# Cordless tracked pool cleaner

**Who and why**
- Owners of private pools want floor, walls and waterline scrubbed and filtered without a cable.
- We make pool equipment, mainly plastic goods. Every new tool must earn its cost at this volume, and assembly is a short bench line with hand tools.

**Goals**
- Scrub and filter floors; climb and hold on walls.
- Cruise at 9 m/min or more.
- Pump at least 200 L/min with a dirty filter.
- Hold 4 L of debris, emptied from above without tools.
- Run 3 hours per charge at a mean draw of 70 W.
- Off and four cleaning modes, set by hand on the machine.

**Limits**
- At most 550 mm long, 450 mm wide and 320 mm high, for a car boot or pool cupboard.
- At most 12 kg dry, since one person carries it.
- Lifted out by its handle while still full of water; it must drain by itself.

**Environment and safety**
- IP68, working to 3 m depth.
- Chlorinated or salt water, and summers in the sun.
- At most 30 V DC, because people may be in the water.
- Motors must not run out of the water.

**Must fit**
- Our existing charger and optional surface float. Both have a four-pole plug with an M20 x 1.5 coupling nut. The socket must stay watertight with nothing plugged in.

**Business**
- 20,000 a year.
- Factory cost at most EUR 170, for a shelf price near EUR 600.

---

## What the water asks for

Pressure, buoyancy and grip govern this machine. I design for 3.6 m of water, a fifth beyond the brief, which is 35 kPa. On land the worst case is the lift-out: machine and trapped water together pull on the handle with an estimated 240 N, still to be tested.

## Decisions

1. **Flood the body and seal one box.** A dry body of only 300 x 400 x 150 mm displaces 18 L and needs 18 kg to sink, against a limit of 12 kg. So water fills the hull, and one box of 228 x 148 x 137 mm, about 4.6 L, holds battery, motors and main board. Steel ballast ahead and foam astern trim the machine to an estimated 0.2 kg under water.

2. **Rib the box.** Each long wall carries 0.228 x 0.137 m x 35 kPa = 1.1 kN. The box is glass-filled polypropylene with 3 mm walls, and ribs every 30 mm run in line down the walls and under the floor. Its cover closes on a 3 mm cord squeezed to 2.4 mm, with 14 screws.

3. **Six cells in series.** 70 W for 3 h is 210 Wh. Twenty-four 18650 cells as 6S4P give 21.6 V x 10.4 Ah = 225 Wh, and 25.2 V when full. Seven in series would reach 29.4 V, almost at the 30 V limit.

4. **One motor per side drives everything there.** Separate brush motors would add motors, drivers and sealed shafts, which the cost aim rules out. Each gear motor turns a 12-tooth pinion inside a 62-tooth ring in the front wheel. A second pinion in the same ring turns half of the front brush, and the track turns the rear wheel with half of the rear brush. Unequal speeds steer.
   - Speed: 123 rpm at 21.6 V, divided by 5.17, is 23.8 rpm. On the track's 73 mm pitch radius that is 10.9 m/min.
   - The front brush runs at 123 rpm, so its 48 mm fins sweep at 0.62 m/s while the machine travels at 0.18 m/s. It scrubs and doesn't just roll.
   - Torque: I allow 0.3 N m for the brush half, or 1.55 N m at the wheel, and about 0.4 N m for traction. The wheel is rated at 3 N m, which takes 0.58 N m from a 1 N m gearbox.
   - A current limit sets the peak at 5.5 N m. Tooth force is then 5.5 / 0.062 = 89 N.

5. **Tracks without a tensioner.** The TPU track is moulded 3 mm short between its axles and pulls with about 20 N in each run. A sprung idler would add parts and a pivot in gritty water. A ring on each wheel runs between two rows of track teeth and keeps the track on.

6. **Separate side frames.** Moulded on the tub, the wheel stubs and snap fingers would need side slides drawing almost 50 mm. As separate ABS mouldings, the frames open straight out of their tools. A ring and gussets brace each stub, so that track and tooth forces don't spread the gears.

7. **Two propellers.** One outlet of equal area would be 99 mm across and take the middle of the deck, where socket and selector stand. Two 70 mm ducts leave it free. Each impeller sits directly on a 25 W motor and needs 0.09 N m at 2,340 rpm, or 22 W. The motors hang under the box cover, above the battery, where their leads stay dry.

8. **Suction for the walls.** Two skirts, 264 mm apart, reach down to about 11 mm from the floor and throttle the flow under the 276 mm wide tub. An estimated 0.3 kPa there gives about 20 N, against about 2 N of weight in water. Front brush and tracks reach past the hull, so they meet a wall first.

9. **Filter from above.** Water enters through the floor, lifts a silicone flap, passes the basket's 180 micron mesh and leaves through the deck. The lid opens 110 degrees. Shut, its ribs hold the basket on a foam gasket.

10. **A selector without a shaft.** A shaft into the box would need another seal. The knob carries a magnet over four reed switches, which are potted under the deck. No switch is closed at off, and the main switch then cuts drives, controller and sensors from the pack. Two electrodes keep the motors still in air.

11. **A handle in the shell.** The stern bar is part of the upper shell. Webs cross its hollow, and two screws 110 mm apart tie it to the hull. Hung from there, the nose is lowest, so two of the four drain flaps are in the nose.

## Making it at 20,000 a year

- **Injection moulding:** all rigid plastics, the tracks and the brush skins. ASA faces the sun; polycarbonate makes lid, rim and lights; acetal makes wheels and gears; HDPE makes the wet running bushes. Walls have 0.6 degrees of draft as a rule, and 3 degrees where steel shuts on steel.
- **Shared tools:** side cover, wheel disc, track and wheels each serve both sides from one design, which helps the cost aim.
- **Stamping:** galvanised brackets, pump plates, strap and ballast, all inside the dry box; 316 flap strips outside.
- **Other work:** turned 316 brush axles; die-cut flaps, gasket and mesh; moulded silicone cap and foam floats; soldered circuit boards.
- **Bought:** motors, pack, shaft seals, bronze bushes, M12 connectors, M20 socket, ultrasonic sensor and screws.

## Leads

Battery and motor leads never leave the box. Four M12 connectors in its cover serve socket, knob board, lights and sensor. Slack inside lets the cover rise 100 mm before anything is unplugged.

## Assembly and service

1. Screw flaps and side frames to the tub.
2. Press bushes and seals into the box; fit ballast, motors and battery; close it and test it for leaks.
3. Set the box in the tub, line it up with the pinion bushes and screw it down. Add the hull, then the basket.
4. Plug in the raised upper shell, lower it and screw it on from below.
5. Thread the brushes on their axles, then fit pinions, wheels and tracks. Snap on covers and discs.

Tracks and wheels come off from outside. The battery needs tracks, wheels, brushes, upper shell and box cover off.

## Check against the brief

- **Size:** met; about 492 x 396 x 280 mm over brushes, discs and cap strap, within 550 x 450 x 320 mm.
- **Mass:** 10.8 kg by estimate, against 12 kg; to be weighed.
- **Speed:** met on paper at the pack's nominal 21.6 V, with 10.9 m/min. Near empty, at 18 V, it is 9.1 m/min at best and may fall short; to be tested, and geared faster if so.
- **Flow:** 230 L/min expected with a dirty filter at 21.6 V; to be tested. At 18 V it scales to 192 L/min, under the 200 asked: the pumps need a faster winding, held to at most 2,340 rpm by their drivers so that the draw doesn't rise.
- **Debris:** met as drawn, but 0.25 % extra shrinkage each way uses up the margin, so the basket must be about 2 mm taller. It holds about 4.03 L once mesh, flap and cover skirt are taken off. Its inlet chimney and flap ledge, 84 cm² together, therefore end only 17.5 mm above its underside; 12 mm more would cost 0.10 L and leave 3.93 L, 2 % short. The tub's spigot reaches 6 mm into the chimney and ends 2.5 mm below its bars.
- **Run time:** 225 / 70 = 3.2 h, if the mean draw holds. A dirty filter asks 44 W of shaft power from the pumps alone, and the drives add about 10 W. At 70 W that takes at least 77 % efficiency, before lights and electronics: motor losses must be worked out and the pack enlarged if they are higher. Draw and time are to be tested.
- **Wall climbing and waterline:** to be tested; the suction is an estimate.
- **IP68 at 3 m:** designed for 3.6 m; to be tested.
- **Voltage:** met, 25.2 V against 30 V.
- **Modes, dry stop and tool-free emptying:** provided; the dry stop is to be tested.
- **Charger and float:** the M20 x 1.5 four-pole socket matches both in thread and poles; pin layout and a charging voltage of 25.2 V at the pack, behind the socket's diode, must be confirmed. The socket has a soft cap for when it is empty; that seal is to be tested.
- **Lift-out and draining:** to be tested.
- **Sun, chlorine and salt:** materials chosen for them, but chlorine attacks acetal, so its grade must be proven; to be tested.
- **Volume and bench assembly:** moulded parts, screws and snaps suit both; line time for over 120 screws is to be worked out and tested.
- **Cost:** not costed; to be priced against EUR 170 before release. One motor per side, shared tools and the missing tensioner serve it.

Weak spots still open: track tension falls as frames and bushes give, to an estimated 12 N, and further as the TPU relaxes; the track may have to be moulded shorter. The wheels lean a little under load. The galvanised parts depend on a dry box. At peak the gearbox gives 1.06 N m, 6 % over its rating, for short stalls only; unless its maker allows that, the current limit must drop to 5.1 N m at the wheel.

design.py (build123d, millimetres) builds the pieces and their assembly, and ends with product, the parts list, where each made piece names the folder of its shop programs. Its other words: bodies: what moves as one, the first standing still; joins: how the copies of a body hold; joints: a tree, each at 0 in the pose drawn; after: joints that move first; holds_by: the pair that keeps a setting, or hand, or load; stops: copies that meet at the end of a range; couples: gears, screws, belts and cables; rolls: how it runs on the floor; cables: drawn only; order: each copy with the way it comes from, and how far; show: about six seconds of the product at work; comes_out: pulls right out; along: threaded on before the wire is fixed; bends: pressed aside as the other moves; limbs: a latch, tab or flap that bends as part of its piece; yearly: how many are made in a year; spec: the ratings, loads, sizes and flows of such a product; drives: what moves each axis; tools: tool points with their payload. Part 1 of 3:

FILE: design.py
"""Cordless tracked pool cleaner with two pumps. x across, +y forward (the large wheels), z up."""

import functools
import math

from build123d import *


SIDES = (1, -1)  # right, left
DRAFT, SHUT_OFF = 0.6, 3  # the second for edges along which a mould's steel shuts on steel
WALL = 2.5
ROOT, RIB_ROOT = 1.2, 0.8  # radii of inside corners: between walls, and behind a face that would show a sink
PILOT = {2.9: 2.3, 3.5: 2.8, 4.2: 3.4}  # cored holes for thread-forming screws
CLEAR = {2.9: 3.3, 3.5: 3.9, 4.2: 4.6}

# Running gear. Axles are (y, z); stations are measured outward from the side frame's inner face.
FRAME_X = 138
FIN_BEND = 1.2  # the front brush's soft fins stand out so far under the tracks. They are drawn unbent; 5 N bend them, and the nose settles on its tracks
FRONT_AXLE, REAR_AXLE = (180, 77 + FIN_BEND), (-176, 48)
WHEELBASE = math.dist(FRONT_AXLE, REAR_AXLE)
RAKE = math.degrees(math.asin((FRONT_AXLE[1] - REAR_AXLE[1]) / WHEELBASE))
FRONT_R, REAR_R = 71.5, 42.5  # under the track
TRACK = (9, 53)
TRACK_BAND, TRACK_RIB, TRACK_TOOTH = 3.5, 2, 3.2
TRACK_RIBS, TRACK_TEETH = 44, 130
TRACK_STRETCH = 3  # a track is moulded so much shorter between its axles: on the wheels it pulls with 20 N in each run
TRACK_BASE = WHEELBASE - TRACK_STRETCH
GUIDE, GUIDE_PLAY = (34, 36.4), 0.6  # a ring round each wheel runs between the track's two staggered rows of teeth
FRONT_GROOVES, REAR_GROOVES = 55, 33
WHEEL = (10, 48)
WHEEL_WEB = (28, 30.4)
MODULE, RING_TEETH, PINION_TEETH, SHIFT, BACKLASH = 2, 62, 12, 0.4, 0.3
RATIO = RING_TEETH / PINION_TEETH
PINION = (12.5, 26)
PINION_ORBIT = MODULE * (RING_TEETH - PINION_TEETH) / 2
BRUSH_ANGLE, MOTOR_ANGLE = -37.2, 180  # where the two pinions lie in the ring gear
BRUSH_AXLE, MOTOR_AXLE = ((FRONT_AXLE[0] + PINION_ORBIT * math.cos(math.radians(a)), FRONT_AXLE[1] + PINION_ORBIT * math.sin(math.radians(a))) for a in (BRUSH_ANGLE, MOTOR_ANGLE))
FRAME_RIM = 8.5
STUB_D, STUB = 22, (11, 43.3)
BRACE_R, BRACE_TOP, GUSSET_RUN = 19.5, 24, 8  # a ring and three gussets inside the wheel hold the stub square against track and gears
HUB_D, HUB_HEX, HUB_END, HUB_SEAT = 16, 13, -14, 15.5
AXLE_D, AXLE_LENGTH = 8, 308
FRAME_SCREWS = [(-96, 55), (-28, 42), (-45, 89), (65, 68), (136, 44), (138, 97)]
FRAME_RIBS = [(-315, 42.7), (-240, 48.8), (-195, 52.5), (-150, 56.1), (-80, 61.8)]  # along the line of the axles, and half their length
COVER_SNAPS = [(-115, 0), (-276, 0)]  # along the line of the axles
SNAP_R, SNAP_MOUTH, SNAP_BEAD, SNAP_WIDE = 26, 42, 45.2, 8.6  # ring snaps of the side cover and wheel disc
DISC_R, DISC_FACE, DISC_RIM = 66, 57.8, 59.8
DISC_GAP = 1.5  # round and under the disc's skirt, since the wheel leans under load

# Brushes
BRUSH_R, SKIN_R, CORE_R, BRUSH_DISC_R = 48, 32, 30, 35
BRUSH_LENGTH, BRUSH_END, BRUSH_DISC = 130, -2.5, 2.5
FINS, FIN_PARTS, SLIT_R, SLIT = 20, 6, 37, 1.2
SKIN_BORE = 57.6  # stretched by 2 to 4 % over its core

# Body. A plan is the right half of an outline: y that draws the rear bow, corners (x, y, blend), y that draws the front bow.
SEAM = 159
TOP_Z, TOP_SLOPE = 213, 0.135
WAIST = (-224, (113, -214, 33), (163, -136, 30), (166, 153, 14), (130, 232, 3), 246)
SHOULDER = (-219, (110, -211, 32), (154, -139, 29), (157, 150, 14), (131, 211, 3), 222)
BROW = (-215, (107, -208, 30), (143, -143, 28), (142, 141, 13), (132, 175, 3), 181)
CHINE = (-215, (108, -207, 32), (158, -134, 29), (164, 152, 14), (129.5, 231.3, 3), 245.3)
BELLY = (-206, (105, -200, 31), (155, -132, 28), (162.5, 151, 14), (129, 230.5, 3), 244.5)
BILGE = (-199, (99, -193, 26), (137.5, -134, 24), (137.5, 147, 14), (127, 229.5, 3), 243)
KEEL = (-198, (98, -192, 26), (136.5, -133, 24), (136.5, 146, 14), (116, 223, 3), 236)
GRIP = (-202, (100, -198, 22), (122, -166, 6), (125, -154, 3), -169)
LID = (-161, (131, -154, 45), (129, 166, 32), 172)
DECK = (2, (123, 6, 30), (120, 157, 28), 165)
POCKET, LIP = [(40, -163), (36, -151.8)], (-166.2, 188.2)  # for the finger that presses the latch, and the ledge over it
WELL_WALL = [(POCKET[1][0] + 0.7, POCKET[1][1] + 1, 3), (POCKET[0][0] + 0.2, -160.8, 3), (50, -160.1), (85, -158), (170, -158)]  # under the front wall of the handle
STERN_Z, NOSE_Z, STEP_Y = 98, 107, (118, 134)  # the hull's underside
DIMPLE_PITCH = 4.2
FLUTE_PITCH, FLUTE_DEPTH, FLUTE_END = 6.5, 1, 70
TRIM_END, TRIM_HIGH = -142, 4
PANEL = [(-121, SEAM), (-112, 111.5, 8), (112, 111.5, 8), (121, SEAM)]
PANEL_SCREW, PANEL_SEAT = (60, 136), 220
PANEL_TAB, TAB_Y = (8, 1.8, 3), 236  # it takes the gate, and stands free behind the shell's rim: wide, thick, high, and its front
SENSOR_Z, SENSOR_FACE, SENSOR_D = 130, 227, 19
NOSE_RECESS = 0.7  # of the patterned field and the lights' bezels
LENSES, LENS_X, LENS_PITCH, LENS_WIDE, LENS_SKEW = 5, 42, 15.6, 13, 4
LIGHT_Z, LIGHT_BOARD, LIGHT_AT, LIGHT_SLANT = 166, (70, 9), (77.5, 226), -4.5
LIGHT_SEAT, LIGHT_HOLES, LIGHT_LEAD = 164.4, [(-24, -14), (24, -14)], (0, -1.6)
RESIN = 2.8  # poured over the back of each board that lies outside the sealed box
LIGHT_SCREWS = [tuple(Vector(*hole).rotate(Axis.Z, LIGHT_SLANT) + LIGHT_AT)[:2] for hole in LIGHT_HOLES]
NOSE_TOWER, STERN_TOWER, SIDE_TOWER = (85, 192, 192), (110, -148, 168), (151, 81, 180)  # x, y, top
GRIP_TOWER = (55, -206.4, 158.5)  # on the ledge inside the chine, either side of the hand: it ties the handle's bar to the hull
GRIP_WEBS = (14, GRIP_TOWER[0])  # across the bar, beside its vent and at its bosses
HULL_SCREWS = [(70, -140, STERN_Z), (24, 185, NOSE_Z)]
TOWER_SEAT, TOWER_SLOT = 7.3, 1  # for a boss of the shell; seat and screw hole are so much longer than wide
RIM_PEGS, PEG_HOLE, PEG_SLOT, RIM_MIDDLE = [(126, 50), (125, 115), (60, 165)], 3.3, 1.6, 100
LID_SPLIT, LID_WALL, LID_GAP = 24, 2.4, 0.3
LID_RIBS = [(115, -40), (115, -100)]  # they hold the basket down on its gasket
HINGE, HINGE_X, HINGE_PIN, LID_OPEN = (22, 236), 30, 4, 110  # the open lid leans past its balance
DECK_SCREWS = [(107, 19), (102, 130), *[(HINGE_X + side * 14, HINGE[0]) for side in SIDES]]  # the last two shut the hinge pin in
DECK_PAD = (-3.5, 1)  # below and above the top of the shell
ARM_ROWS, ARM_SPREAD, ARM_SEAT, ARM_NOTCH = (-8, -22), 5.3, 222.5, 233
ARM_SCREWS = [(HINGE_X + side * ARM_SPREAD, y) for y in ARM_ROWS for side in SIDES]
LATCH_WIDE, LATCH_ROOT = 86, 192.2
TONGUE_Y, TONGUE_THICK, TONGUE_WIDE, TONGUE_SLANT = -164, 1.25, 34, 0.3  # it slants along its way round the hinge
LATCH_SCREW, LATCH_SEAT, CATCH_Z, LATCH_BEND = (25, 197), -148.5, 176, 8
KNOB_Y, KNOB_FLOOR, KNOB_SEAT, KNOB_TOP, KNOB_R, KNOB_TURN = 112, 249, 258.5, 274, 32.5, 70
KNOB_STEPS = (-60, -30, 0, 30, 60)  # off in the middle, and four modes
DETENT_Y, DETENT, DETENT_SPAN, NOTCH_R = -23.3, (22, 0.9, 7), 18, 19.9
SOCKET_D, SOCKET_FLAT, SOCKET_MOUTH, SOCKET_TOP, STRAP_Y = 20, 1, 15.6, 272.3, -42
MAGNET_R, KNOB_BOARD_Z, KNOB_BOARD_PEG, KNOB_LEAD = 26.5, 243, (22, -14), (0, -24)
KNOB_BOARD, KNOB_BOARD_HOLE, BOARD_THICK = 33.3, 18.2, 1.6  # radii and thickness
PUMP, DUCT_D, DUCT_Z, SPINNER_D = (68, 60), 70, 203, 28
SLOTS, SLOT_PITCH, SLOT_WIDE = 8, 11, 7
VENT_D, DECK_VENT, ROOF_VENT = 5, (40.5, 92.5), (30, 153)  # at the highest places, so that the body floods

# Chassis tub, motor box and basket
TUB_Z, TUB_REAR, TUB_FRONT = 18, (-118, -133), 168
TUB_WALL, TUB_ROUND = 3, 4  # and the radius outside, between floor and walls
INLET, INLET_Y = (180, 28), -62
DRAIN, DRAIN_AT, NOSE_DRAIN = (50, 10), (60, -2), (32, 211)  # those in the nose empty it when it hangs from its handle
SKIRTS, SKIRT_Z = (-108, 156), 12  # between them and the tracks the inlet draws 0.3 kPa: 20 N hold it to a wall
BOX_X, BOX_Y, BOX_Z, BOX_WALL = 114, (15, 163), (31, 168.4), 3
BOX_FEET = [(98, 32), (70, 146)]
BOX_RIB_PITCH, BOX_RIB_TOP, BOX_RIB_THICK, BOX_RIB_DEEP, FLOOR_RIB_X = 30, 135, 3.2, 12, 84
CRADLE_Z, CRADLE_LEG, CRADLE_ROUND = 52, 17, 14
BUTTRESS, BUTTRESS_THICK, BUTTRESS_FADE, SIDE_BUTTRESS = 12.6, 4, (104, 124), 95  # ribs outside the box; those ahead and at the sides run out above the tub
BOX_SCREWS = [(BOX_RIB_PITCH, 5), (92, 5), (124, 40), (124, SIDE_BUTTRESS), (124, 150), (92, 173), (BOX_RIB_PITCH, 173)]
MOTOR_FACE, MOTOR_SHAFT, MOTOR_PCD = 107, 26, 28
STEEL, BRACKET_Z, BRACKET_SCREW = 1.5, 50, (92, 23.5)
PUMP_SEAT, PUMP_PCD, PUMP_SCREW, PUMP_SHAFT_TOP = 158.4, 28, 21, 223.5
BATTERY, BATTERY_Y = (150, 70, 58), 57  # 24 cells 18650, 6S4P
# Ballast ahead and foam astern trim it: under water it weighs 0.2 kg and lies level, a little light at the nose for climbing.
BALLAST, BALLAST_Y, BALLAST_SEAT, BALLAST_PITCH, BALLAST_STACK = (170, 54, 3), 123.5, 42, 100, 2
BALLAST_TOP, BALLAST_SCREWS = BALLAST_SEAT + BALLAST_STACK * BALLAST[2], [(side * BALLAST_PITCH / 2, BALLAST_Y) for side in SIDES]
FOAM, FOAM_AT = (22, 86, 38), (124.5, -80)
STRAP_Z, STRAP_SCREW, STRAP_GAP = 56, 88, 2
BULKHEADS = [(14, 40), (-14, 40), (29, 80), (-29, 80)]  # socket, knob, lights, sensor
ELECTRODE = (30, 27)  # two stainless screws in the box's cover sense the water
SEAL_SEAT, RING_SEAT = 15.76, (15.6, 1.2)  # for a shaft seal of 16, and for an O-ring 12 x 1.5
BOARD, BOARD_Y, BOARD_SEAT, BOARD_SCREW = (170, 58), 125, 156.4, (80, 24)
BASKET_Z, BASKET_WALL = (22.5, 188), 2
INLET_GASKET = (2.9, 6.9, 3)  # inside and outside, measured from the inlet, and thickness; squeezed by a third
BASKET_FOOT, BASKET_MOUTH = (116, -113.5, -12), (118, -143, -10)  # half width, rear, front
CHIMNEY_Z, CHIMNEY_BARS, BAR_PITCH = 40, 5, 31  # so low that the basket holds its 4 litres
FLAP, FLAP_CLAMP, STRIP_PITCH, STRIP_THICK = (192, 48, 1.5), (45, 22.5), 40, 1
FLAP_CORNER, STRIP_CORNER, MESH_CORNER, BALLAST_CORNER = 4, 2, 3, 4
MESH, END_MESH, SIDE_MESH, TOP_MESH = 0.5, (170, 134), (66, 134), (200, 108)


def lean(height, degrees=DRAFT):
    return abs(height) * math.tan(math.radians(degrees))


def polar(radius, degrees):
    return radius * math.cos(math.radians(degrees)), radius * math.sin(math.radians(degrees))


def both(points):
    """Each point on the right and its twin on the left."""
    return [(side * x, *rest) for side in SIDES for x, *rest in points]


def rect(x0, x1, y0, y1, radius=0):
    return [(x0, y0, radius), (x1, y0, radius), (x1, y1, radius), (x0, y1, radius)]


def outline(points, z=0.0, inset=0.0):
    """A closed wire through corners (x, y) or (x, y, radius), drawn in by inset."""
    spots = [Vector(p[0], p[1], z) for p in points]
    hand = math.copysign(1, sum(a.X * b.Y - a.Y * b.X for a, b in zip(spots, spots[1:] + spots[:1])))
    ends, edges = [], []
    for k, p in enumerate(points):
        into, out = (spots[k] - spots[k - 1]).normalized(), (spots[(k + 1) % len(spots)] - spots[k]).normalized()
        turn = hand * into.cross(out).Z / (1 + into.dot(out))
        corner = spots[k] + Vector(-into.Y - out.Y, into.X + out.X) * (hand * inset / (1 + into.dot(out)))
        radius = max(p[2] - inset * math.copysign(1, turn), 0.2) if p[2:] and p[2] else 0
        crest = corner + (out - into).normalized() * (radius * (math.hypot(1, turn) - 1))
        ends.append((corner - into * (radius * abs(turn)), crest, corner + out * (radius * abs(turn))))
    for a, b in zip(ends, ends[1:] + ends[:1]):
        if a[0] != a[2]:
            edges.append(Edge.make_three_point_arc(*a))
        edges.append(Edge.make_line(a[2], b[0]))
    return Wire(edges)


def drafted(points, z0, z1, draft=DRAFT, inset=0.0):
    """An outline at z0 that narrows toward z1."""
    if not draft:
        return Solid.extrude(Face(outline(points, z0, inset)), (0, 0, z1 - z0))
    return Solid.make_loft([outline(points, z0, inset), outline(points, z1, inset + lean(z1 - z0, draft))], ruled=True)


def turned(*profile):
    """A profile of (radius, z) or (radius, z, rounding), revolved about Z."""
    return Solid.revolve(Plane.XZ * Face(outline(profile)), 360, Axis.Z)


def post(d, z0, z1, draft=DRAFT):
    """A round post or core pin, d across at z0, that narrows toward z1."""
    return turned((0, z0), (d / 2, z0), (d / 2 - lean(z1 - z0, draft), z1), (0, z1))


def rooted_post(d, z0, z1, radius=ROOT):
    """A post on a wall's face at z0, with a rounded root."""
    sunk, toe = z0 - math.copysign(1, z1 - z0), d / 2 + radius + 0.2
    return turned((0, sunk), (toe, sunk), (toe, z0), (d / 2, z0, radius), (d / 2 - lean(z1 - z0), z1), (0, z1))


def radial_slot(x, y, middle, d, more, z0, z1):
    """A slot at (x, y), d wide and longer by more, that points to (0, middle). A set of them centres one moulding on another, however far each has shrunk."""
    return Pos(x, y) * Rot(0, 0, math.degrees(math.atan2(y - middle, x))) * drafted(rect(-(d + more) / 2, (d + more) / 2, -d / 2, d / 2, d / 2 - 0.1), z0, z1, 0)


def block(x0, x1, y0, y1, z0, z1):
    return Solid.make_box(abs(x1 - x0), abs(y1 - y0), abs(z1 - z0), Plane((min(x0, x1), min(y0, y1), min(z0, z1))))


def across(points, x0, x1, draft=0):
    """An outline of (y, z), drawn from x0 to x1."""
    return Plane.YZ * drafted(points, x0, x1, draft)


def along(points, y0, y1, draft=0):
    """An outline of (x, z), drawn from y0 to y1."""
    return Plane.XZ * drafted(points, -y0, -y1, draft)


def rib(a, b, z0, z1, thick=1.8):
    """A drafted rib from a to b, with its root at z0."""
    middle, run = (Vector(*a) + Vector(*b)) / 2, Vector(*b) - Vector(*a)
    return Plane(middle, x_dir=run.normalized(), z_dir=(0, 0, 1)) * drafted(rect(-run.length / 2, run.length / 2, -thick / 2, thick / 2), z0, z1)


def ramp(*pairs):
    """A height that runs straight between (y, z) pairs."""
    def height(x, y):
        y = min(max(y, pairs[0][0]), pairs[-1][0])
        return next(a + (b - a) * (y - p) / (q - p) for (p, a), (q, b) in zip(pairs, pairs[1:]) if y <= q)
    return height


def ring(plan, height, inset=0.0, lift=0.0):
    """A plan as a loop of parabolic curves, three poles each, laid on a height."""
    rear, *corners, front = plan
    half = [(0, rear, 0), *corners, (0, front, 0)]
    loop = half + [(-x, y, blend) for x, y, blend in corners[::-1]]
    spots, spans, curves = [Vector(x, y) for x, y, blend in loop], [], []
    for k, (x, y, blend) in enumerate(loop):
        into, out = (spots[k] - spots[k - 1]).normalized(), (spots[(k + 1) % len(loop)] - spots[k]).normalized()
        corner = spots[k] + Vector(-into.Y - out.Y, into.X + out.X) * (inset / (1 + into.dot(out)))
        blend = max(blend - inset * into.cross(out).Z / (1 + into.dot(out)), 0.8)
        spans.append([corner - into * blend, corner, corner + out * blend])
    for k in (0, len(half) - 1):
        spans[k][0], spans[k][2] = spans[k - 1][2], spans[k + 1][0]
    for a, b in zip(spans, spans[1:] + spans[:1]):
        curves += [a] if a[2] == b[0] else [a, [a[2], (a[2] + b[0]) / 2, b[0]]]
    z = lambda p: (height(p.X, p.Y) if callable(height) else height) + lift
    return [[a + (0, 0, z(a)), b + (0, 0, 2 * z((a + b * 2 + c) / 4) - (z(a) + z(c)) / 2), c + (0, 0, z(c))] for a, b, c in curves]


def on_curve(poles, t):
    return poles[0] * (1 - t) ** 2 + poles[1] * (2 * t * (1 - t)) + poles[2] * t ** 2


def lofted(first, *bands):
    """A solid through rings: straight to a ring, or curved to the second ring of a pair, drawn toward the first."""
    faces, last = [], first
    for band in bands:
        rows = [last, *(band if isinstance(band, tuple) else [band])]
        faces += [Face.make_bezier_surface([list(curve) for curve in curves]) for curves in zip(*rows)]
        last = rows[-1]
    caps = [Face(Wire([Edge.make_bezier(*curve) for curve in end])) for end in (first, last)]
    return Solid(Shell(faces + caps)).fix()


def under(height, lift=0.0, x=140, ys=(-170, 180)):
    """All that lies under a crowned surface."""
    poles = lambda a, b, c: [a, b * 2 - (a + c) / 2, c]
    rows = [poles(*(Vector(u, v, height(u, v) + lift) for u in (-x, 0, x))) for v in (ys[0], sum(ys) / 2, ys[1])]
    return Solid.extrude(Face.make_bezier_surface([poles(*column) for column in zip(*rows)]), (0, 0, -110))


def room_round(room, walls, radius, above):
    """A room less the walls that hang in it, with the roots of these rounded where they lie above that height."""
    rest = one(room - walls)
    return rest.fillet(radius, [edge for edge in new_edges(room, *walls, combined=rest) if edge.center().Z > above])


def round_foot(body, radius):
    """A body with the edges of its lowest face rounded."""
    return body.fillet(radius, body.faces().sort_by(Axis.Z)[0].edges())


def one(part):
    """The single solid of a finished piece."""
    (solid,) = part.solids()
    return solid


# ---------------------------------------------------------------- running gear


def teardrop(grow, z, front=FRONT_R, rear=REAR_R, base=WHEELBASE):
    """The outline round both wheels, about the front axle, with the line of the axles along -X."""
    a, b, angle = front + grow, rear + grow, 90 + math.degrees(math.asin((front - rear) / base))
    head = [Vector(*polar(a, t), z) for t in (-angle, 0, angle)]
    tail = [Vector(*polar(b, t), z) - (base, 0, 0) for t in (angle, 180, -angle)]
    return Wire([Edge.make_three_point_arc(*head), Edge.make_line(head[2], tail[0]), Edge.make_three_point_arc(*tail), Edge.make_line(tail[2], head[0])])


def on_track(share):
    """The place on the track's inner face at that share of its length; X points outward."""
    angle, cord = math.pi / 2 + math.asin((FRONT_R - REAR_R) / TRACK_BASE), 1.5
    head, run, tail = (FRONT_R + cord) * angle, TRACK_BASE * math.sin(angle), (REAR_R + cord) * (math.pi - angle)
    way, s = (1 if share <= 0.5 else -1), min(share, 1 - share) * 2 * (head + run + tail)
    if s <= head + run:
        turn = math.degrees(min(s, head) / (FRONT_R + cord))
        return Rot(0, 0, way * turn) * Pos(FRONT_R, way * max(s - head, 0))
    return Pos(-TRACK_BASE, 0) * Rot(0, 0, way * math.degrees(angle + (s - head - run) / (REAR_R + cord))) * Pos(REAR_R, 0)


def toothed(count, flank, z):
    """A wire of teeth, the first along X. flank: (radius, half angle) from root to tip."""
    edges = []
    for k in range(count):
        at = lambda r, a: Vector(*polar(r, a + 360 * k / count), z)
        up, down = [at(r, -a) for r, a in flank], [at(r, a) for r, a in flank[::-1]]
        edges += [Edge.make_spline(side) if len(side) > 2 else Edge.make_line(*side) for side in (up, down)]
        edges.append(Edge.make_three_point_arc(up[-1], at(flank[-1][0], 0), down[0]))
        edges.append(Edge.make_three_point_arc(down[-1], at(flank[0][0], 180 / count), at(flank[0][0], 360 / count - flank[0][1])))
    return Wire(edges)


def gear(count, root, tip, play, z0, z1):
    """Involute teeth of 20 degrees, drafted from z0 to z1."""
    pitch, pressure, involute = MODULE * count / 2, math.radians(20), lambda a: math.tan(a) - a
    base, wires = pitch * math.cos(pressure), []
    for z, less in ((z0, 0), (z1, lean(z1 - z0))):
        half = (MODULE * (math.pi / 2 + 2 * SHIFT * math.tan(pressure)) + play - 2 * less) / 2 / pitch + involute(pressure)
        radii = [root + (tip - root) * k / 4 - less for k in range(5)]
        wires.append(toothed(count, [(r, math.degrees(half - involute(math.acos(min(base / r, 1))))) for r in radii], z))
    return Solid.make_loft(wires, ruled=True)


def sprocket(count, radius):
    """A wheel's crowned rim with its guide ring, and two rows of grooves for the track's teeth; the first of the inner row lies along X."""
    def section(z):
        less = lean(z - GUIDE[0])
        rim = Face(toothed(count, [(r - less, 180 / count - math.degrees((wide / 2 + less) / r)) for r, wide in ((radius - TRACK_TOOTH - 0.5, 3.8), (radius, 5))], z))
        first = lambda x, y: -0.01 < math.degrees(math.atan2(y, x)) < 360 / count - 0.01
        rim = rim.fillet_2d(RIB_ROOT, [corner for corner in rim.vertices() if first(corner.X, corner.Y) and math.hypot(corner.X, corner.Y) < radius - TRACK_TOOTH])
        groove = [edge for edge in rim.edges() if first((edge @ 0.5).X, (edge @ 0.5).Y)]
        return Wire([edge.rotate(Axis.Z, 360 * k / count) for k in range(count) for edge in groove])
    inner, outer = (Solid.make_loft([section(z) for z in ends], ruled=True) for ends in ((WHEEL[0], GUIDE[0]), (GUIDE[1], WHEEL[1])))
    return Rot(0, 0, 180 / count) * inner + [post(2 * radius - 0.1, *GUIDE, 0), outer]


def hexagon(flats):
    return [polar(flats / math.sqrt(3), 60 * k) for k in range(6)]


def flatted(d, deep, sides, z0, z1, draft=0):
    """A round with a flat on one side of X or on both, which narrows toward z1."""
    return post(d, z0, z1, draft) - [drafted(rect(side * (d / 2 - deep), side * d, -d, d), z0, z1, -draft) for side in sides]


def track_teeth(row, z0, z1, draft=0):
    """One row of the track's teeth; the outer row stands in the gaps of the inner."""
    tooth = drafted([(0.5, -2), (0.5, 2), (-TRACK_TOOTH, 1.2), (-TRACK_TOOTH, -1.2)], z0, z1, draft)
    return [on_track((k + row / 2) / TRACK_TEETH) * tooth for k in range(TRACK_TEETH)]


def make_track():
    """Drawn as moulded, before it is stretched over the wheels."""
    tip = TRACK_BAND + TRACK_RIB - 0.15
    with BuildPart() as track:
        with BuildSketch(Plane.XY.offset(TRACK[0])):
            add(Face(teardrop(TRACK_BAND, 0, base=TRACK_BASE), [teardrop(0, 0, base=TRACK_BASE)]))
            with Locations(*[on_track(k / TRACK_RIBS) for k in range(TRACK_RIBS)]):
                Polygon((TRACK_BAND - 0.5, -3.4), (tip, -1.6), (tip, 1.6), (TRACK_BAND - 0.5, 3.4), align=None)
        extrude(amount=TRACK[1] - TRACK[0])
        add(track_teeth(0, TRACK[0], GUIDE[0] - GUIDE_PLAY) + track_teeth(1, GUIDE[1] + GUIDE_PLAY, WHEEL[1]))
    return one(track.part)


def ring_gear_room():
    return gear(RING_TEETH, 61, 65.2, BACKLASH / 2, PINION[0] + 0.5, WHEEL_WEB[0])


def wheel_bush_seat(grow=0.0):
    return post(STUB_D + 4.5 + grow, STUB[0] + 1.8, STUB[1] - 0.5)


SNAP_NECK = SNAP_R - 0.4


def snap_lane():
    """A finger's width and the window under its barb, which both narrow toward the tip."""
    return drafted(rect(SNAP_R - 9, SNAP_R + 2, -SNAP_WIDE / 2, SNAP_WIDE / 2), 0, 60, SHUT_OFF, -lean(SNAP_BEAD, SHUT_OFF))


def snap_finger(foot, end, barb=0.0, back=0):
    """One finger of a ring snap, on X. Without a barb it only centres the sleeve. back: the slope by which the barb lets go."""
    hook = [(SNAP_NECK + barb, SNAP_BEAD + lean(barb, back)), (SNAP_NECK + barb, SNAP_BEAD + 1.3)] * bool(barb)
    root = SNAP_NECK + lean(SNAP_BEAD - foot, -0.8 if barb else 0.8)
    return turned((SNAP_NECK - 2 - lean(end - foot, 1.2 if barb else 0.8), foot), (root, foot), (SNAP_NECK, SNAP_BEAD), *hook, (SNAP_NECK - 0.5, end), (SNAP_NECK - 1.8, end)) & snap_lane()


def snap_window(top):
    """The way of the steel that forms a barb, from the middle of the finger outward."""
    return (snap_lane() & block(0, 40, -9, 9, 0, top)) - post(2 * SNAP_NECK - 2.4, 0, 60, 0)


def disc_sleeve(root):
    return turned((SNAP_R + 3.5, root + 1), (SNAP_R + 3.5, root), (SNAP_R + 2.3, root, RIB_ROOT), (SNAP_R + 2.1, SNAP_MOUTH), (SNAP_R + 0.5, SNAP_MOUTH), (SNAP_R - 0.25, SNAP_BEAD - 1.4), (SNAP_R - 0.25, SNAP_BEAD - 0.25), (SNAP_R + 0.25, SNAP_BEAD - 0.02),
                  (SNAP_R + 0.12, root, RIB_ROOT), (SNAP_R - 1, root), (SNAP_R - 1, root + 1))


def make_drive_wheel():
    """Rim for the track, ring gear inside it, four spokes, and snap fingers for the wheel disc."""
    web, face = WHEEL_WEB
    with BuildPart() as wheel:
        add(post(134, web, WHEEL[1], 0))
        add(round_foot(post(130.8, WHEEL[1], face), ROOT), mode=Mode.SUBTRACT)
        add([rooted_post(32, web, STUB[0] + 1.8), rooted_post(31.6, face, STUB[1] - 0.5)])
        with PolarLocations(0, 4):
            add(snap_window(face + 1), mode=Mode.SUBTRACT)
            add([snap_finger(web, DISC_FACE - 2.2, 0.5)] + [rib((12.5, y), (65.6, y), face, face + 8) for y in (-8, 8)])
        with PolarLocations(0, 4, 45):
            add(snap_finger(face - 1, DISC_FACE - 2.2))
            add(drafted([(30, 0, 8), (56, -24, 5), (61, 0, 30), (56, 24, 5)], web, face, 0), mode=Mode.SUBTRACT)
        add(wheel_bush_seat(-0.08), mode=Mode.SUBTRACT)
        add(sprocket(FRONT_GROOVES, FRONT_R) - [post(131.2, WHEEL[0], PINION[0] + 0.5), ring_gear_room(), post(133, web, WHEEL[1], 0)])
    return one(wheel.part)


def make_wheel_bush():
    with BuildPart() as bush:
        add(wheel_bush_seat())
        add(post(31, STUB[0] + 0.3, STUB[0] + 1.8, 0))
        add(post(STUB_D + 0.45, STUB[0] + 0.3, STUB[1]), mode=Mode.SUBTRACT)
        chamfer(bush.edges().group_by(Axis.Z)[0].sort_by(SortBy.RADIUS)[0], 0.5)  # it clears the stub's rounded root
        chamfer(bush.edges().sort_by(Axis.Z)[-2:].filter_by(GeomType.CIRCLE), 0.4)
    return one(bush.part)


def make_wheel_cap():
    with BuildPart() as cap:
        with BuildSketch():
            Circle(15.5)
            Circle(CLEAR[4.2] / 2, mode=Mode.SUBTRACT)
        extrude(amount=WALL)
        chamfer(cap.edges().group_by(Axis.Z)[-1].sort_by(SortBy.RADIUS)[-1], 1)
    return one(cap.part)


def add_brush_hub():
    """The journal and hexagon that pass the side frame and drive a brush half."""
    add(post(HUB_D + 0.1, PINION[0], BRUSH_END))
    add(drafted(hexagon(HUB_HEX), BRUSH_END, HUB_END) & turned((0, BRUSH_END), (8, BRUSH_END), (8, HUB_END + 3), (5.8, HUB_END), (0, HUB_END)))
    add([post(AXLE_D + 0.9, HUB_END, HUB_SEAT), post(AXLE_D + 1.9, HUB_END, HUB_END + 1, 45)], mode=Mode.SUBTRACT)


def make_rear_wheel():
    with BuildPart() as wheel:
        add(post(76, *WHEEL, 0))
        add(turned((0, WHEEL[0]), (36.5, WHEEL[0]), (36.45, PINION[0], ROOT), (0, PINION[0])), mode=Mode.SUBTRACT)
        add(turned((0, HUB_SEAT), (9, HUB_SEAT, ROOT), (9.2, 30), (11, 30), (11.2, HUB_SEAT, ROOT), (36.35, HUB_SEAT, ROOT), (36.7, WHEEL[1]), (0, WHEEL[1])), mode=Mode.SUBTRACT)
        with PolarLocations(0, 6, 30):
            add(rib((10, 0), (37.5, 0), HUB_SEAT, 28))
        with PolarLocations(25, 6):
            add(post(12, PINION[0], HUB_SEAT, 0), mode=Mode.SUBTRACT)
        add_brush_hub()
        add(sprocket(REAR_GROOVES, REAR_R) - post(75.4, *WHEEL, 0))
    return one(wheel.part)


def pinion_teeth():
    return gear(PINION_TEETH, 10.3, 14.5, -BACKLASH / 2, *PINION) - post(14, PINION[1], HUB_SEAT, 1.5)


def make_brush_pinion():
    with BuildPart() as pinion:
        add(pinion_teeth())
        add_brush_hub()
    return one(pinion.part)


SHAFT_TIP, PINION_HUB = MOTOR_FACE + MOTOR_SHAFT - FRAME_X, 14.2


def make_drive_pinion():
    """Its hub takes the gear motor's 8 mm shaft with two flats."""
    with BuildPart() as pinion:
        add(pinion_teeth())
        add(post(PINION_HUB, PINION[0], SHAFT_TIP - 10, 0.9))
        add([flatted(8.05, 1, SIDES, SHAFT_TIP, SHAFT_TIP - 10, -0.8), post(4.4, SHAFT_TIP, SHAFT_TIP + 3, 0), post(9.5, HUB_SEAT, SHAFT_TIP + 3, 1)], mode=Mode.SUBTRACT)
        chamfer(pinion.edges().group_by(Axis.Z)[0].sort_by(SortBy.LENGTH)[-1], 0.6)
    return one(pinion.part)


def brush_bush_seat(grow=0.0):
    return post(HUB_D + 4 + grow, PINION[0] - 2, 0)


def make_brush_bush():
    with BuildPart() as bush:
        add(brush_bush_seat())
        add(post(23, PINION[0] - 2, PINION[0] - 0.5, 0))
        add(post(HUB_D + 0.5, PINION[0] - 0.5, 0), mode=Mode.SUBTRACT)
        chamfer(bush.edges().group_by(Axis.Z)[0], 0.4)
    return one(bush.part)


def make_pinion_bush():
    """It carries the drive pinion's hub, and its end enters the motor box round the shaft seal, so that frame, seal and shaft are in line."""
    end = SHAFT_TIP - 10.3
    with BuildPart() as bush:
        add([post(HUB_D + 4, PINION[0] - 2, end), post(23, PINION[0] - 2, PINION[0] - 0.5, 0)])
        add(post(PINION_HUB + 0.3, PINION[0] - 0.5, end, 0.9), mode=Mode.SUBTRACT)
        chamfer(bush.edges().group_by(Axis.Z)[0], 0.5)
    return one(bush.part)


def from_front_axle(point):
    return point[0] - FRONT_AXLE[0], point[1] - FRONT_AXLE[1]


def stub_room():
    return turned((0, -1), (12.5, -1), (12.4, STUB[0] - WALL, ROOT), (8.3, STUB[0] - WALL), (8, STUB[1] - WALL, ROOT), (4.2, STUB[1] - WALL, ROOT), (4, STUB[1] - 13), (0, STUB[1] - 13))


def stub_brace():
    """A ring round the stub, four ribs to the rim, and three gussets that run through the bosses of the front screws and the drive pinion to the first cross rib."""
    foot, low, neck, start, far = 1.5, FRAME_RIM - 1, STUB[0] - 0.5, 13.5, 100
    half = [(1.9, foot, 0), (1.9, WALL, 0), (0.9, WALL, RIB_ROOT), (0.9 - lean(BRACE_TOP - WALL), BRACE_TOP, 0)]
    section = half + [(-u, z, rounding) for u, z, rounding in half[::-1]]
    side = lambda *back: along([(0, 0), (far, 0), (far, low), *back, (BRACE_R, neck), (0, neck)], -3, 3)
    ribs = [Rot(0, 0, angle) * (rib((start, 0), (FRONT_R - 3.3, 0), foot, BRACE_TOP, 2) & side((BRACE_R, low))) for angle in (-90, -30, 30, 90)]
    bay = Rot(0, 0, RAKE) * block(FRAME_RIBS[-1][0], 0, -far, far, 0, far)
    for x, y in [*map(from_front_axle, FRAME_SCREWS[-2:]), polar(PINION_ORBIT - 15, MOTOR_ANGLE)]:  # where each comes down to the ribs' height
        reach = math.hypot(x, y)
        gusset = across(section, start, far) & side((reach, low), (reach - GUSSET_RUN, BRACE_TOP), (BRACE_R, BRACE_TOP))
        ribs.append(Rot(0, 0, math.degrees(math.atan2(y, x))) * gusset & bay)
    return turned(*((BRACE_R + u, z, rounding) for u, z, rounding in section)) + ribs


@functools.cache
def make_right_frame():
    """About the front axle, X forward, Y up, Z outward."""
    spots = lambda points: Locations(*[from_front_axle(p) for p in points])
    with BuildPart() as frame:
        with Locations(Rot(0, 0, RAKE)):
            add(Solid.make_loft([teardrop(-2, 0), teardrop(-2.15, FRAME_RIM)], ruled=True))
            add(round_foot(Solid.make_loft([teardrop(-4.4, WALL), teardrop(-4.25, FRAME_RIM)], ruled=True), ROOT), mode=Mode.SUBTRACT)
            add([rib((x, -half), (x, half), WALL, FRAME_RIM - 1) for x, half in FRAME_RIBS])
            with Locations(*COVER_SNAPS):
                with PolarLocations(0, 2, 90):
                    add(snap_window(WALL + 1), mode=Mode.SUBTRACT)
                    add([snap_finger(0, COVER_EDGE - 0.6, 0.8, 35), rib((16, 0), (SNAP_NECK - 1.5, 0), 1.5, 26)])
                with PolarLocations(0, 2):
                    add([snap_finger(1, COVER_EDGE - 0.6), rib((SNAP_NECK - 1, 0), (SNAP_R + 4, 0), 1.5, SNAP_MOUTH, 2.2)])
        add(stub_brace())
        add(turned((0, 0), (17, 0), (17, WALL), (15, WALL, ROOT), (14.85, STUB[0]), (STUB_D / 2, STUB[0], 0.6), (STUB_D / 2 - lean(STUB[1] - STUB[0] - 0.8), STUB[1] - 0.8), (STUB_D / 2 - 1, STUB[1]), (0, STUB[1])))
        add([stub_room(), post(PILOT[4.2], STUB[1], STUB[1] - 13)], mode=Mode.SUBTRACT)
        with spots([REAR_AXLE, BRUSH_AXLE, MOTOR_AXLE]):
            add(rooted_post(HUB_D + 9, WALL, PINION[0] - 2))
            add(brush_bush_seat(-0.08), mode=Mode.SUBTRACT)
        with spots(FRAME_SCREWS):
            add(post(7.8, WALL, PINION[0] - 1))
            add(post(PILOT[3.5], PINION[0] - 1, 0), mode=Mode.SUBTRACT)
    return one(frame.part)


def make_left_frame():
    return one(mirror(make_right_frame(), Plane.XZ))


COVER_EDGE, COVER_RECESS = 50, 52.5


def cover_body(wall=0.0):
    start = SNAP_MOUTH - 1 if wall else COVER_EDGE
    return Solid.make_loft([teardrop(-1.35 - wall + lean(53.6 - start, 2), start), teardrop(-1.35 - wall, 53.6 - wall), teardrop(-2.6 - wall, 54.8 - wall), teardrop(0, 58 - wall, 1.2, 0.6)], ruled=True)


def snap_eyes(side, reach):
    """Windows in the cover's sleeves, for the frame's barbs."""
    return [block(x - 5.2, x + 5.2, side * (SNAP_R - 2), side * reach, SNAP_BEAD - 0.15, COVER_EDGE - 0.5) for x, y in COVER_SNAPS]


def make_side_cover():
    """One piece for both sides, creased along the line of the axles."""
    with BuildPart() as cover:
        add(cover_body())
        sleeve = turned((SNAP_R + 1.9, 58), (SNAP_R + 1.65, SNAP_MOUTH), (SNAP_R + 0.5, SNAP_MOUTH), (SNAP_R - 0.2, SNAP_MOUTH + 1.2), (SNAP_R - 0.4, 58))
        sleeves = [Pos(x, y) * sleeve for x, y in COVER_SNAPS]
        add([sleeve & block(-400, 0, -40, 40, SNAP_MOUTH, COVER_EDGE) for sleeve in sleeves])
        add(room_round(cover_body(2.2), sleeves, RIB_ROOT, COVER_EDGE) - post(2 * (DISC_R + DISC_GAP) + 4.1, COVER_EDGE, 60, -DRAFT), mode=Mode.SUBTRACT)
        add([post(2 * (DISC_R + DISC_GAP), 60, COVER_RECESS, 1), post(2 * SNAP_R + 12, 45, 60, 0)], mode=Mode.SUBTRACT)
        add([eye for side in SIDES for eye in snap_eyes(side, 35)], mode=Mode.SUBTRACT)
    return one(cover.part)


def make_wheel_disc():
    back = DISC_FACE - 2.2
    with BuildPart() as disc:
        add(turned((0, DISC_FACE - 0.2), (11, DISC_FACE + 1.4), (17.5, DISC_FACE + 1.4), (18.5, DISC_FACE), (57.5, DISC_FACE, 3), (61, DISC_RIM, 2), (DISC_R - 0.3, DISC_RIM, 2.5), (DISC_R, COVER_RECESS + DISC_GAP),
                   (DISC_R - 2.1, COVER_RECESS + DISC_GAP), (DISC_R - 2.4, DISC_RIM - 2.2, 1), (61.8, DISC_RIM - 2.2), (58.4, back), (17, back), (16, back + 1.3), (11, back + 1.3), (0, back - 0.2)))
        add(disc_sleeve(back))
        add([turned((r - 0.9, face + 0.3), (r, face - 0.3), (r + 0.9, face + 0.3)) for r in (3, 5.2, 7.4, 9.6) for face in [DISC_FACE - 0.2 + 1.6 * r / 11]], mode=Mode.SUBTRACT)  # rings in the hub's cone
        with PolarLocations(0, 3):
            add([drafted(rect(25, 61, y - 1.5, y + 1.5, 1.2), DISC_FACE - 0.2, DISC_RIM - 0.5, 12) for y in (-2.3, 2.3)])
    return one(disc.part)


def slits(row):
    """Where the fins of a row are slit along the brush; the two rows are staggered."""
    return [((k + row / 2) / FIN_PARTS - 0.5) * BRUSH_LENGTH for k in range(1 - row, FIN_PARTS)]

def make_brush_skin():
    length = BRUSH_LENGTH - 0.4
    with BuildPart() as skin:
        with BuildSketch():
            Circle(SKIN_R)
            Circle(SKIN_BORE / 2, mode=Mode.SUBTRACT)
        extrude(amount=length / 2, both=True)
        blade = drafted([(SKIN_R - 0.5, -1.3), (BRUSH_R, -0.8), (BRUSH_R, 0.8), (SKIN_R - 0.5, 1.3)], -length / 2, length / 2, 0)
        blade &= along([(SKIN_R - 1, -length / 2), (BRUSH_R, -length / 2, 4), (BRUSH_R, length / 2, 4), (SKIN_R - 1, length / 2)], -2, 2)
        for row in (0, 1):
            with PolarLocations(0, FINS // 2, row * 360 / FINS):
                add(blade - [block(SLIT_R, BRUSH_R + 1, -2, 2, z - SLIT / 2, z + SLIT / 2) for z in slits(row)])
    return one(skin.part)


CORE_TAPER = lean(BRUSH_LENGTH / 2, 0.85)
CORE_BORE, CORE_END = 26.9, CORE_R - 0.6  # radii: inside at the middle web, outside at the ends
CORE_WEB, CORE_HOLE = 2.4, 10  # the axle passes the web; the core is gated in this hole, where nothing touches it
CORE_MOUTH, CORE_LEAD = CORE_BORE + CORE_TAPER, 0.5  # the lead-in also clears the rounded root of the disc's spigot


def make_brush_core():
    end = BRUSH_LENGTH / 2
    with BuildPart() as core:
        half = [(CORE_HOLE / 2, CORE_WEB / 2, 0), (CORE_BORE, CORE_WEB / 2, ROOT), (CORE_MOUTH, end - CORE_LEAD, 0), (CORE_MOUTH + CORE_LEAD, end, 0), (CORE_END, end, 0)]
        add(turned(*half, (CORE_END + lean(end), 0), *((r, -z, rounding) for r, z, rounding in half[::-1])))
        with PolarLocations(0, 4):
            add([rib((22, 0), (29, 0), 0, side * (end - 1), 2.8) for side in SIDES])
        with PolarLocations(16, 4, 45):
            Cylinder(5, 4, mode=Mode.SUBTRACT)
    return one(core.part)


def make_brush_disc():
    """Its outer face at z = 0."""
    spigot = CORE_MOUTH + 0.04
    with BuildPart() as disc:
        add(turned((0, 0), (BRUSH_DISC_R, 0, 0.8), (BRUSH_DISC_R, -BRUSH_DISC), (spigot, -BRUSH_DISC, 0.6), (spigot - lean(7, 0.85), -BRUSH_DISC - 7), (spigot - 0.8, -BRUSH_DISC - 8), (spigot - 2, -BRUSH_DISC - 8),
                   (spigot - 2.2, -BRUSH_DISC, ROOT), (9.8, -BRUSH_DISC, ROOT), (9.6, -14.5), (0, -14.5)))
        with PolarLocations(0, 4):
            add(drafted(rect(21, 30, -1.1, 1.1), -BRUSH_DISC - 9, -BRUSH_DISC), mode=Mode.SUBTRACT)
        with PolarLocations(17.5, 4, 45):
            Cylinder(3.5, 6, mode=Mode.SUBTRACT)
        add([drafted(hexagon(HUB_HEX + 0.25), 0, -12), post(AXLE_D + 0.35, -15, 0, 0)], mode=Mode.SUBTRACT)
        add([post(HUB_HEX + 3, 0, -1.6, 45), post(AXLE_D + 1.6, -14.5, -13.5, 45), post(AXLE_D + 1.6, -12, -13, 45)], mode=Mode.SUBTRACT)  # lead-ins
    return one(disc.part)


AXLE_THREAD, AXLE_TAP, AXLE_DRILL, AXLE_CHAMFER = 4, 11, 14, 0.6


def make_brush_axle():
    """Tapped M4 at both ends."""
    with BuildPart() as axle:
        Cylinder(AXLE_D / 2, AXLE_LENGTH)
        chamfer(axle.edges().filter_by(GeomType.CIRCLE), AXLE_CHAMFER)
        with Locations(Pos(0, 0, AXLE_LENGTH / 2), Pos(0, 0, -AXLE_LENGTH / 2) * Rot(180, 0, 0)):
            add(turned((0, 0), (AXLE_THREAD / 2, 0), (AXLE_THREAD / 2, -AXLE_TAP), (1.65, -AXLE_TAP), (1.65, -AXLE_DRILL), (0, -AXLE_DRILL - 1)), mode=Mode.SUBTRACT)
    return one(axle.part)


# ---------------------------------------------------------------- body


def top(x, y):
    """The sloping top of the upper shell."""
    return TOP_Z + TOP_SLOPE * y


def dome(x, y):
    """The lid's outer face."""
    return top(x, y) + 6 + 17.5 * (1 - (x / 140) ** 2) * (1 - ((y - 5) / 182) ** 2)


def crown(x, y):
    """The deck's outer face."""
    return 258 - ((y - 95) / 29) ** 2 - (x / 110) ** 2 * (8.5 - ((y - 50) / 60) ** 2)


def shell_face(inset=0.0, drop=0.0):
    """The three rings of the upper shell's curved flank: crease, shoulder and brow."""
    return [ring(WAIST, ramp((-145, SEAM + 5), (235, SEAM + 8.5)), inset + 0.2, -drop), ring(SHOULDER, ramp((-220, 174), (225, 208)), inset, -drop), ring(BROW, top, inset, -3 - drop)]


@functools.cache
def shell_body(wall=0.0, drop=0.0):
    """The upper shell as a solid; with wall, the room inside it."""
    inset = wall * 0.92
    crease, shoulder, brow = shell_face(inset, wall * 0.7 + drop)
    return lofted(ring(WAIST, SEAM, inset, -2 * bool(wall)), crease, (shoulder, brow), (ring(BROW, top, inset + 1.8, -wall - drop), ring(BROW, top, inset + 4, -wall - drop)))


def on_nose(x, up, drop=0.0):
    """The point on the sloping nose at x; up runs from 0 at the crease to 1 at the brow."""
    bows = [curves[len(curves) // 2] for curves in nose_rings(drop)]
    return on_curve([on_curve(bow, (1 - x / bow[0].X) / 2) for bow in bows], up)


@functools.cache
def nose_rings(drop):
    return shell_face(0, drop)


def grip_room(grow=0.0):
    """The opening of the handle."""
    return lofted(ring(GRIP, SEAM, 0.8 - grow, -(not grow)), ring(GRIP, 200, -0.8 - grow))


def lens(k, side=1):
    x = LENS_X + k * LENS_PITCH
    corners = [on_nose(x + dx, up) for dx, up in ((0, 0.1), (LENS_WIDE, 0.1), (LENS_WIDE - LENS_SKEW, 0.23), (-LENS_SKEW, 0.23))]
    return [(side * p.X, p.Y, 1.2) for p in corners]


def lens_windows():
    return [drafted(lens(k, side), LIGHT_Z, 195, inset=-0.3) for side in SIDES for k in range(LENSES)]


def dimple(corners, depth):
    apex = sum(corners, Vector()) / 3 - (0, 0, depth)
    return Solid.make_loft([Vertex(apex), Wire.make_polygon([apex + (p - apex) * 1.1 for p in corners])], ruled=True)


def nose_dimples(drop, rows=9):
    """Triangular dimples, largest in the middle rows and fading toward the edges."""
    dimples = []
    for row in range(rows):
        for column in range(-27, 28):
            x, up = column * DIMPLE_PITCH, 0.39 + row * 0.06
            size = (1 - 0.55 * ((row - 4) / 4) ** 2) * (1 - 0.45 * (column / 27) ** 4)
            way = 1 if (row + column) % 2 else -1
            dimples.append(dimple([on_nose(x + dx * size, up + way * du * size, drop) for dx, du in ((-2.6, -0.02), (2.6, -0.02), (0, 0.026))], 1.7 * size))
    return dimples


def latch_pocket(wall=0.0, high=200):
    """The room for a finger under the latch; with wall, the walls that shut it off from the filter well."""
    (mouth, out), (half, back) = POCKET
    return drafted([(-mouth, out - 3 * (not wall)), (mouth, out - 3 * (not wall)), (mouth, out), (half, back), (-half, back), (-mouth, out)][2 * bool(wall):], SEAM, high, -DRAFT if wall else DRAFT, -wall)


def mouth_sides():
    """All that lies between the leaning sides of the pocket's mouth and of the ledge over it."""
    half = POCKET[0][0] - 1
    return drafted(rect(-half, half, -170, -148), SEAM, 200, SHUT_OFF, -lean(LIP[1] - SEAM, SHUT_OFF))


def finger_scoop():
    """The pocket's mouth in the handle's front wall, with bevelled sides; its upper edge is the latch's catch."""
    mouth = POCKET[0][0]
    return (latch_pocket(0, CATCH_Z) + drafted([(-mouth - 4, -166), (mouth + 4, -166), (mouth - 2, -158), (2 - mouth, -158)], SEAM, CATCH_Z)) & mouth_sides()


def tongue_y(z):
    """Where the rear face of the latch's tongue lies at that height."""
    return TONGUE_Y + TONGUE_SLANT * (LATCH_ROOT - z)


def over_pocket(profile):
    """An outline of (y, z), drawn across the pocket's mouth."""
    return across(profile, -50, 50) & mouth_sides()


def latch_slot():
    """The tongue's way into the pocket. It lies astern of the lid's rim, so that no water reaches the pumps through it."""
    half, front = POCKET[0][0] - 2.8, -157.5
    return across([(tongue_y(z) - 0.4, z) for z in (CATCH_Z, 195)] + [(front, 195), (front - lean(195 - CATCH_Z, SHUT_OFF), CATCH_Z)], -half, half) & drafted(rect(-half, half, -170, -150), 195, SEAM, SHUT_OFF)


def towers():
    return both([NOSE_TOWER, STERN_TOWER, SIDE_TOWER, GRIP_TOWER])


@functools.cache
def make_shell():
    with BuildPart() as shell:
        add(shell_body())
        field = [(on_nose(x, up), radius) for x, up, radius in ((-121, 0.34, 4), (0, 0.335, 900), (121, 0.34, 4), (121, 0.92, 4), (0, 0.915, 900), (-121, 0.92, 4))]
        add(drafted([(p.X, p.Y, radius) for p, radius in field], 245, 180) - shell_body(0, NOSE_RECESS), mode=Mode.SUBTRACT)
        bezel = [on_nose(x, up) for x, up in ((LENS_X - 1.5, 0.08), (LENS_X + 40, 0.078), (LENS_X + 77.5, 0.08), (LENS_X + 72.5, 0.255), (LENS_X + 35, 0.253), (LENS_X - 8, 0.255))]
        add([drafted([(side * p.X, p.Y) for p in bezel], 195, LIGHT_Z) - shell_body(0, NOSE_RECESS) for side in SIDES], mode=Mode.SUBTRACT)
        # handle, the webs that shut it off from the filter well and brace its bar, and the pocket and catch for the latch
        add(room_round(shell_body(WALL), [grip_room(2.3)], ROOT, CATCH_Z), mode=Mode.SUBTRACT)
        webs = [rect(side * 122, side * 170, WELL_WALL[-1][1] - 0.6, WELL_WALL[-1][1] + 0.6) for side in SIDES] + [rect(side * x - 0.6, side * x + 0.6, WAIST[0], GRIP[0] + 3) for side in SIDES for x in GRIP_WEBS]
        add([drafted(web, SEAM + 1.6, 200, -DRAFT) & shell_body(WALL * 0.8) for web in webs])
        add((latch_pocket(2.1) - latch_pocket()) & shell_body(WALL * 0.8))
        add([grip_room(), finger_scoop()], mode=Mode.SUBTRACT)
        add(over_pocket([(-161.9, CATCH_Z), LIP, (LIP[0], top(0, LIP[0]) - 0.2), (-160, top(0, -160) - 0.2), (-160, CATCH_Z)]))
        add(latch_slot(), mode=Mode.SUBTRACT)
        with Locations((0, -205.5), Location((118.5, -177), 58), Location((-118.5, -177), -58)):
            add(drafted(rect(-11, 11, -1, 1, 0.8), 200, 182, 0), mode=Mode.SUBTRACT)
        # mouth of the filter well, and the holes under the deck
        add((lofted(ring(LID, top, 7, -6), ring(LID, top, 7, 2)) & block(-130, 130, -160, -4, 170, 240)) - latch_pocket(2.15), mode=Mode.SUBTRACT)
        with Locations(*both([PUMP])):
            add(post(DUCT_D + 7.5, 205, 235, 0), mode=Mode.SUBTRACT)
        with Locations(*both([ROOF_VENT])):
            add(post(VENT_D, 225, 240, 0), mode=Mode.SUBTRACT)
        with Locations((0, KNOB_Y - 6)):
            add(drafted(rect(-17, 17, -32, 24, 12), 212, 240, 0), mode=Mode.SUBTRACT)
        add([block(x - 2.7, x + 2.7, -5, HINGE[0] + 27, 205, 225) for x in (HINGE_X, -HINGE_X)], mode=Mode.SUBTRACT)
        # posts under the hinge pins, pads for the deck's screws, bosses for hull and lights
        add([rib((x + dx, HINGE[0] - 4), (x + dx, HINGE[0] + 4), top(0, HINGE[0]) - 1.2, HINGE[1] - HINGE_PIN / 2 - 0.1, 2.4) for x in (HINGE_X, -HINGE_X) for dx in (-8.8, 8.8)])
        with Locations(*[(x, y, top(x, y)) for x, y in both(DECK_SCREWS)]):
            add(post(10.5, *DECK_PAD, 0))
            add(post(CLEAR[3.5], *DECK_PAD, 0), mode=Mode.SUBTRACT)
        add([radial_slot(x, y, RIM_MIDDLE, PEG_HOLE, PEG_SLOT, top(x, y) - 4, top(x, y) + 1) for x, y in both(RIM_PEGS)], mode=Mode.SUBTRACT)
        bosses = [(x, y, z - 1.2, 3.5) for x, y, z in towers()] + [(x, y, LIGHT_Z + 2, 2.9) for x, y in both(LIGHT_SCREWS)]
        add([(Pos(x, y) * post(2 * d, z, z + 60, -DRAFT)) & shell_body(WALL * 0.8) for x, y, z, d in bosses])
        add([(Pos(x, y) * post(PILOT[d] + 0.1, z, z + 10 * PILOT[d])) & shell_body(WALL * 1.1) for x, y, z, d in bosses], mode=Mode.SUBTRACT)
        # lights, the seat of the trim, and the nose's pattern
        add(lens_windows(), mode=Mode.SUBTRACT)
        add(trim_seat(), mode=Mode.SUBTRACT)
        add(nose_dimples(NOSE_RECESS), mode=Mode.SUBTRACT)
    return one(shell.part)


def trim_band(outer, inner, z0, z1, end=TRIM_END, draft=0.0):
    """A strip round the stern, between two insets of the waist."""
    wall = lambda inset, taper, past: lofted(ring(WAIST, z0 - past, inset), ring(WAIST, z1 + past, inset + taper))
    return (wall(outer, draft, 0) - wall(inner, -draft, 1)) & drafted(rect(-200, 200, -250, end), z0, z1, SHUT_OFF)


def trim_seat():
    return trim_band(-3, 3.5, SEAM - 1, SEAM + TRIM_HIGH, TRIM_END + 0.2, lean(TRIM_HIGH + 1, SHUT_OFF))


def make_trim():
    """It lies in the seam, and its lip hangs inside the hull's wall."""
    with BuildPart() as trim:
        add(trim_band(-0.7, 2.9, SEAM, SEAM + TRIM_HIGH, draft=0.16))
        add(trim_band(2.6, 4.2, SEAM - 2, SEAM + 1.2))
    return one(trim.part)


def hull_rings(wall=0.0, past=1):
    chine = ramp((-215, 143), (-130, 148), (150, 157.2))
    return [ring(KEEL, STERN_Z - 2, wall), ring(BILGE, ramp((-190, STERN_Z + 3), (-100, 104), (145, 155.7 + wall * 0.4)), wall, wall * 0.5), ring(BELLY, chine, wall * 0.8, wall - 0.5), ring(CHINE, chine, wall * 0.8, wall * 0.9),
            ring(WAIST, ramp((-140, 154), (150, 158.2)), wall * 0.92 + 0.15, wall * 0.5), ring(WAIST, SEAM, wall * 0.92, past * bool(wall))]


def below_hull(lift=0.0):
    """All that lies under the stepped joint between hull and tub."""
    return across([(-260, 0), (260, 0), (260, NOSE_Z + lift), (STEP_Y[1] - lift / 4, NOSE_Z + lift), (STEP_Y[0] - lift / 4, STERN_Z + lift), (-260, STERN_Z + lift)], -200, 200)


@functools.cache
def hull_body(wall=0.0, past=1):
    """The hull as a solid; with wall, the room inside it, which runs past the seam."""
    return lofted(*hull_rings(wall, past)) - below_hull(wall)


def hull_room():
    """The hull's inside, rounded behind the chine and where its walls, towers and bosses meet the stepped floor."""
    keel, bilge, belly, chine, *waist = hull_rings(WALL)
    before, after = ([[a + (b - a) * 0.25 for a, b in zip(*curves)] for curves in zip(chine, beside)] for beside in (belly, waist[0]))
    room = one(lofted(keel, bilge, belly, before, (chine, after), *waist) - [below_hull(WALL), *(tower(*place) for place in towers()), *(Pos(x, y) * post(7.8, z + 1, z + 12) for x, y, z in both(HULL_SCREWS))])
    floors = room.faces().filter_by(GeomType.PLANE).sort_by(SortBy.AREA)[-4:].sort_by(Axis.Z)[:3]
    return room.fillet(ROOT, [edge for edge in floors.edges() if floors.edges().count(edge) == 1])


def flutes():
    """Grooves round the stern and along the sides that run out at their lower ends."""
    lower, upper = hull_rings()[1:3]
    stations = [(k, t / 200) for k in range(5) for t in range(100 * (k == 0), 200)]
    grooves, since = [], FLUTE_PITCH / 2
    for (k, t), after in zip(stations, stations[1:]):
        high, low = on_curve(upper[k], t), on_curve(lower[k], t)
        step = on_curve(upper[after[0]], after[1]) - high
        since += step.length
        if since >= FLUTE_PITCH and high.Y < FLUTE_END:
            since -= FLUTE_PITCH
            sections, run = [], (low - high).length
            for share, depth in ((1.5 / run, FLUTE_DEPTH), (0.8, FLUTE_DEPTH * 0.8), (0.98, -0.15)):
                rail = [a + (b - a) * share for a, b in zip(upper[k], lower[k])]
                spot, side = on_curve(rail, t), (on_curve(rail, t + 0.01) - on_curve(rail, t)).normalized()
                out, wide = side.cross(high - low).normalized(), 1.1 - 0.3 * share
                sections.append(Wire.make_polygon([spot + side * u + out * (v - depth) for u, v in ((-wide, 0), (wide, 0), (wide + 1.1, 1.4), (-wide - 1.1, 1.4))]))
            grooves.append(Solid.make_loft(sections, ruled=True))
    return grooves + [groove.mirror(Plane.YZ) for groove in grooves]


def panel_window(grow=0.0, front=250):
    return Plane.XZ * drafted([(x, z + 2 * (z == SEAM), *r) for x, z, *r in PANEL], -218, -front, 0, -grow)


def tower(x, y, z):
    return Pos(x, y) * post(12, z, 95, -DRAFT)


def tower_pocket(x, y, z):
    return Pos(x, y) * post(7.6, z - 3.7, 85, -DRAFT)


NOSE_DRAINS = [Pos(x, y, NOSE_Z) * Rot(0, 0, 180) for x, y in both([NOSE_DRAIN])]
TUB_DRAINS = [Pos(x, y, TUB_Z) for x, y in both([DRAIN_AT])]
DRAIN_CLAMP = 12  # from a drain's slot to its screws
STRIP_HOLES = [(-STRIP_PITCH / 2, 0), (STRIP_PITCH / 2, 0)]


def add_drains(places):
    """Slots in a floor, and the bosses for their flaps' screws."""
    with Locations(*places):
        add(drafted(rect(-DRAIN[0] / 2, DRAIN[0] / 2, -DRAIN[1] / 2, DRAIN[1] / 2, 3), 0, WALL, 0), mode=Mode.SUBTRACT)
        with Locations((0, DRAIN_CLAMP)), Locations(*STRIP_HOLES):
            add(post(6.2, WALL, WALL + 6))
            add(post(PILOT[2.9], WALL + 6, 0), mode=Mode.SUBTRACT)
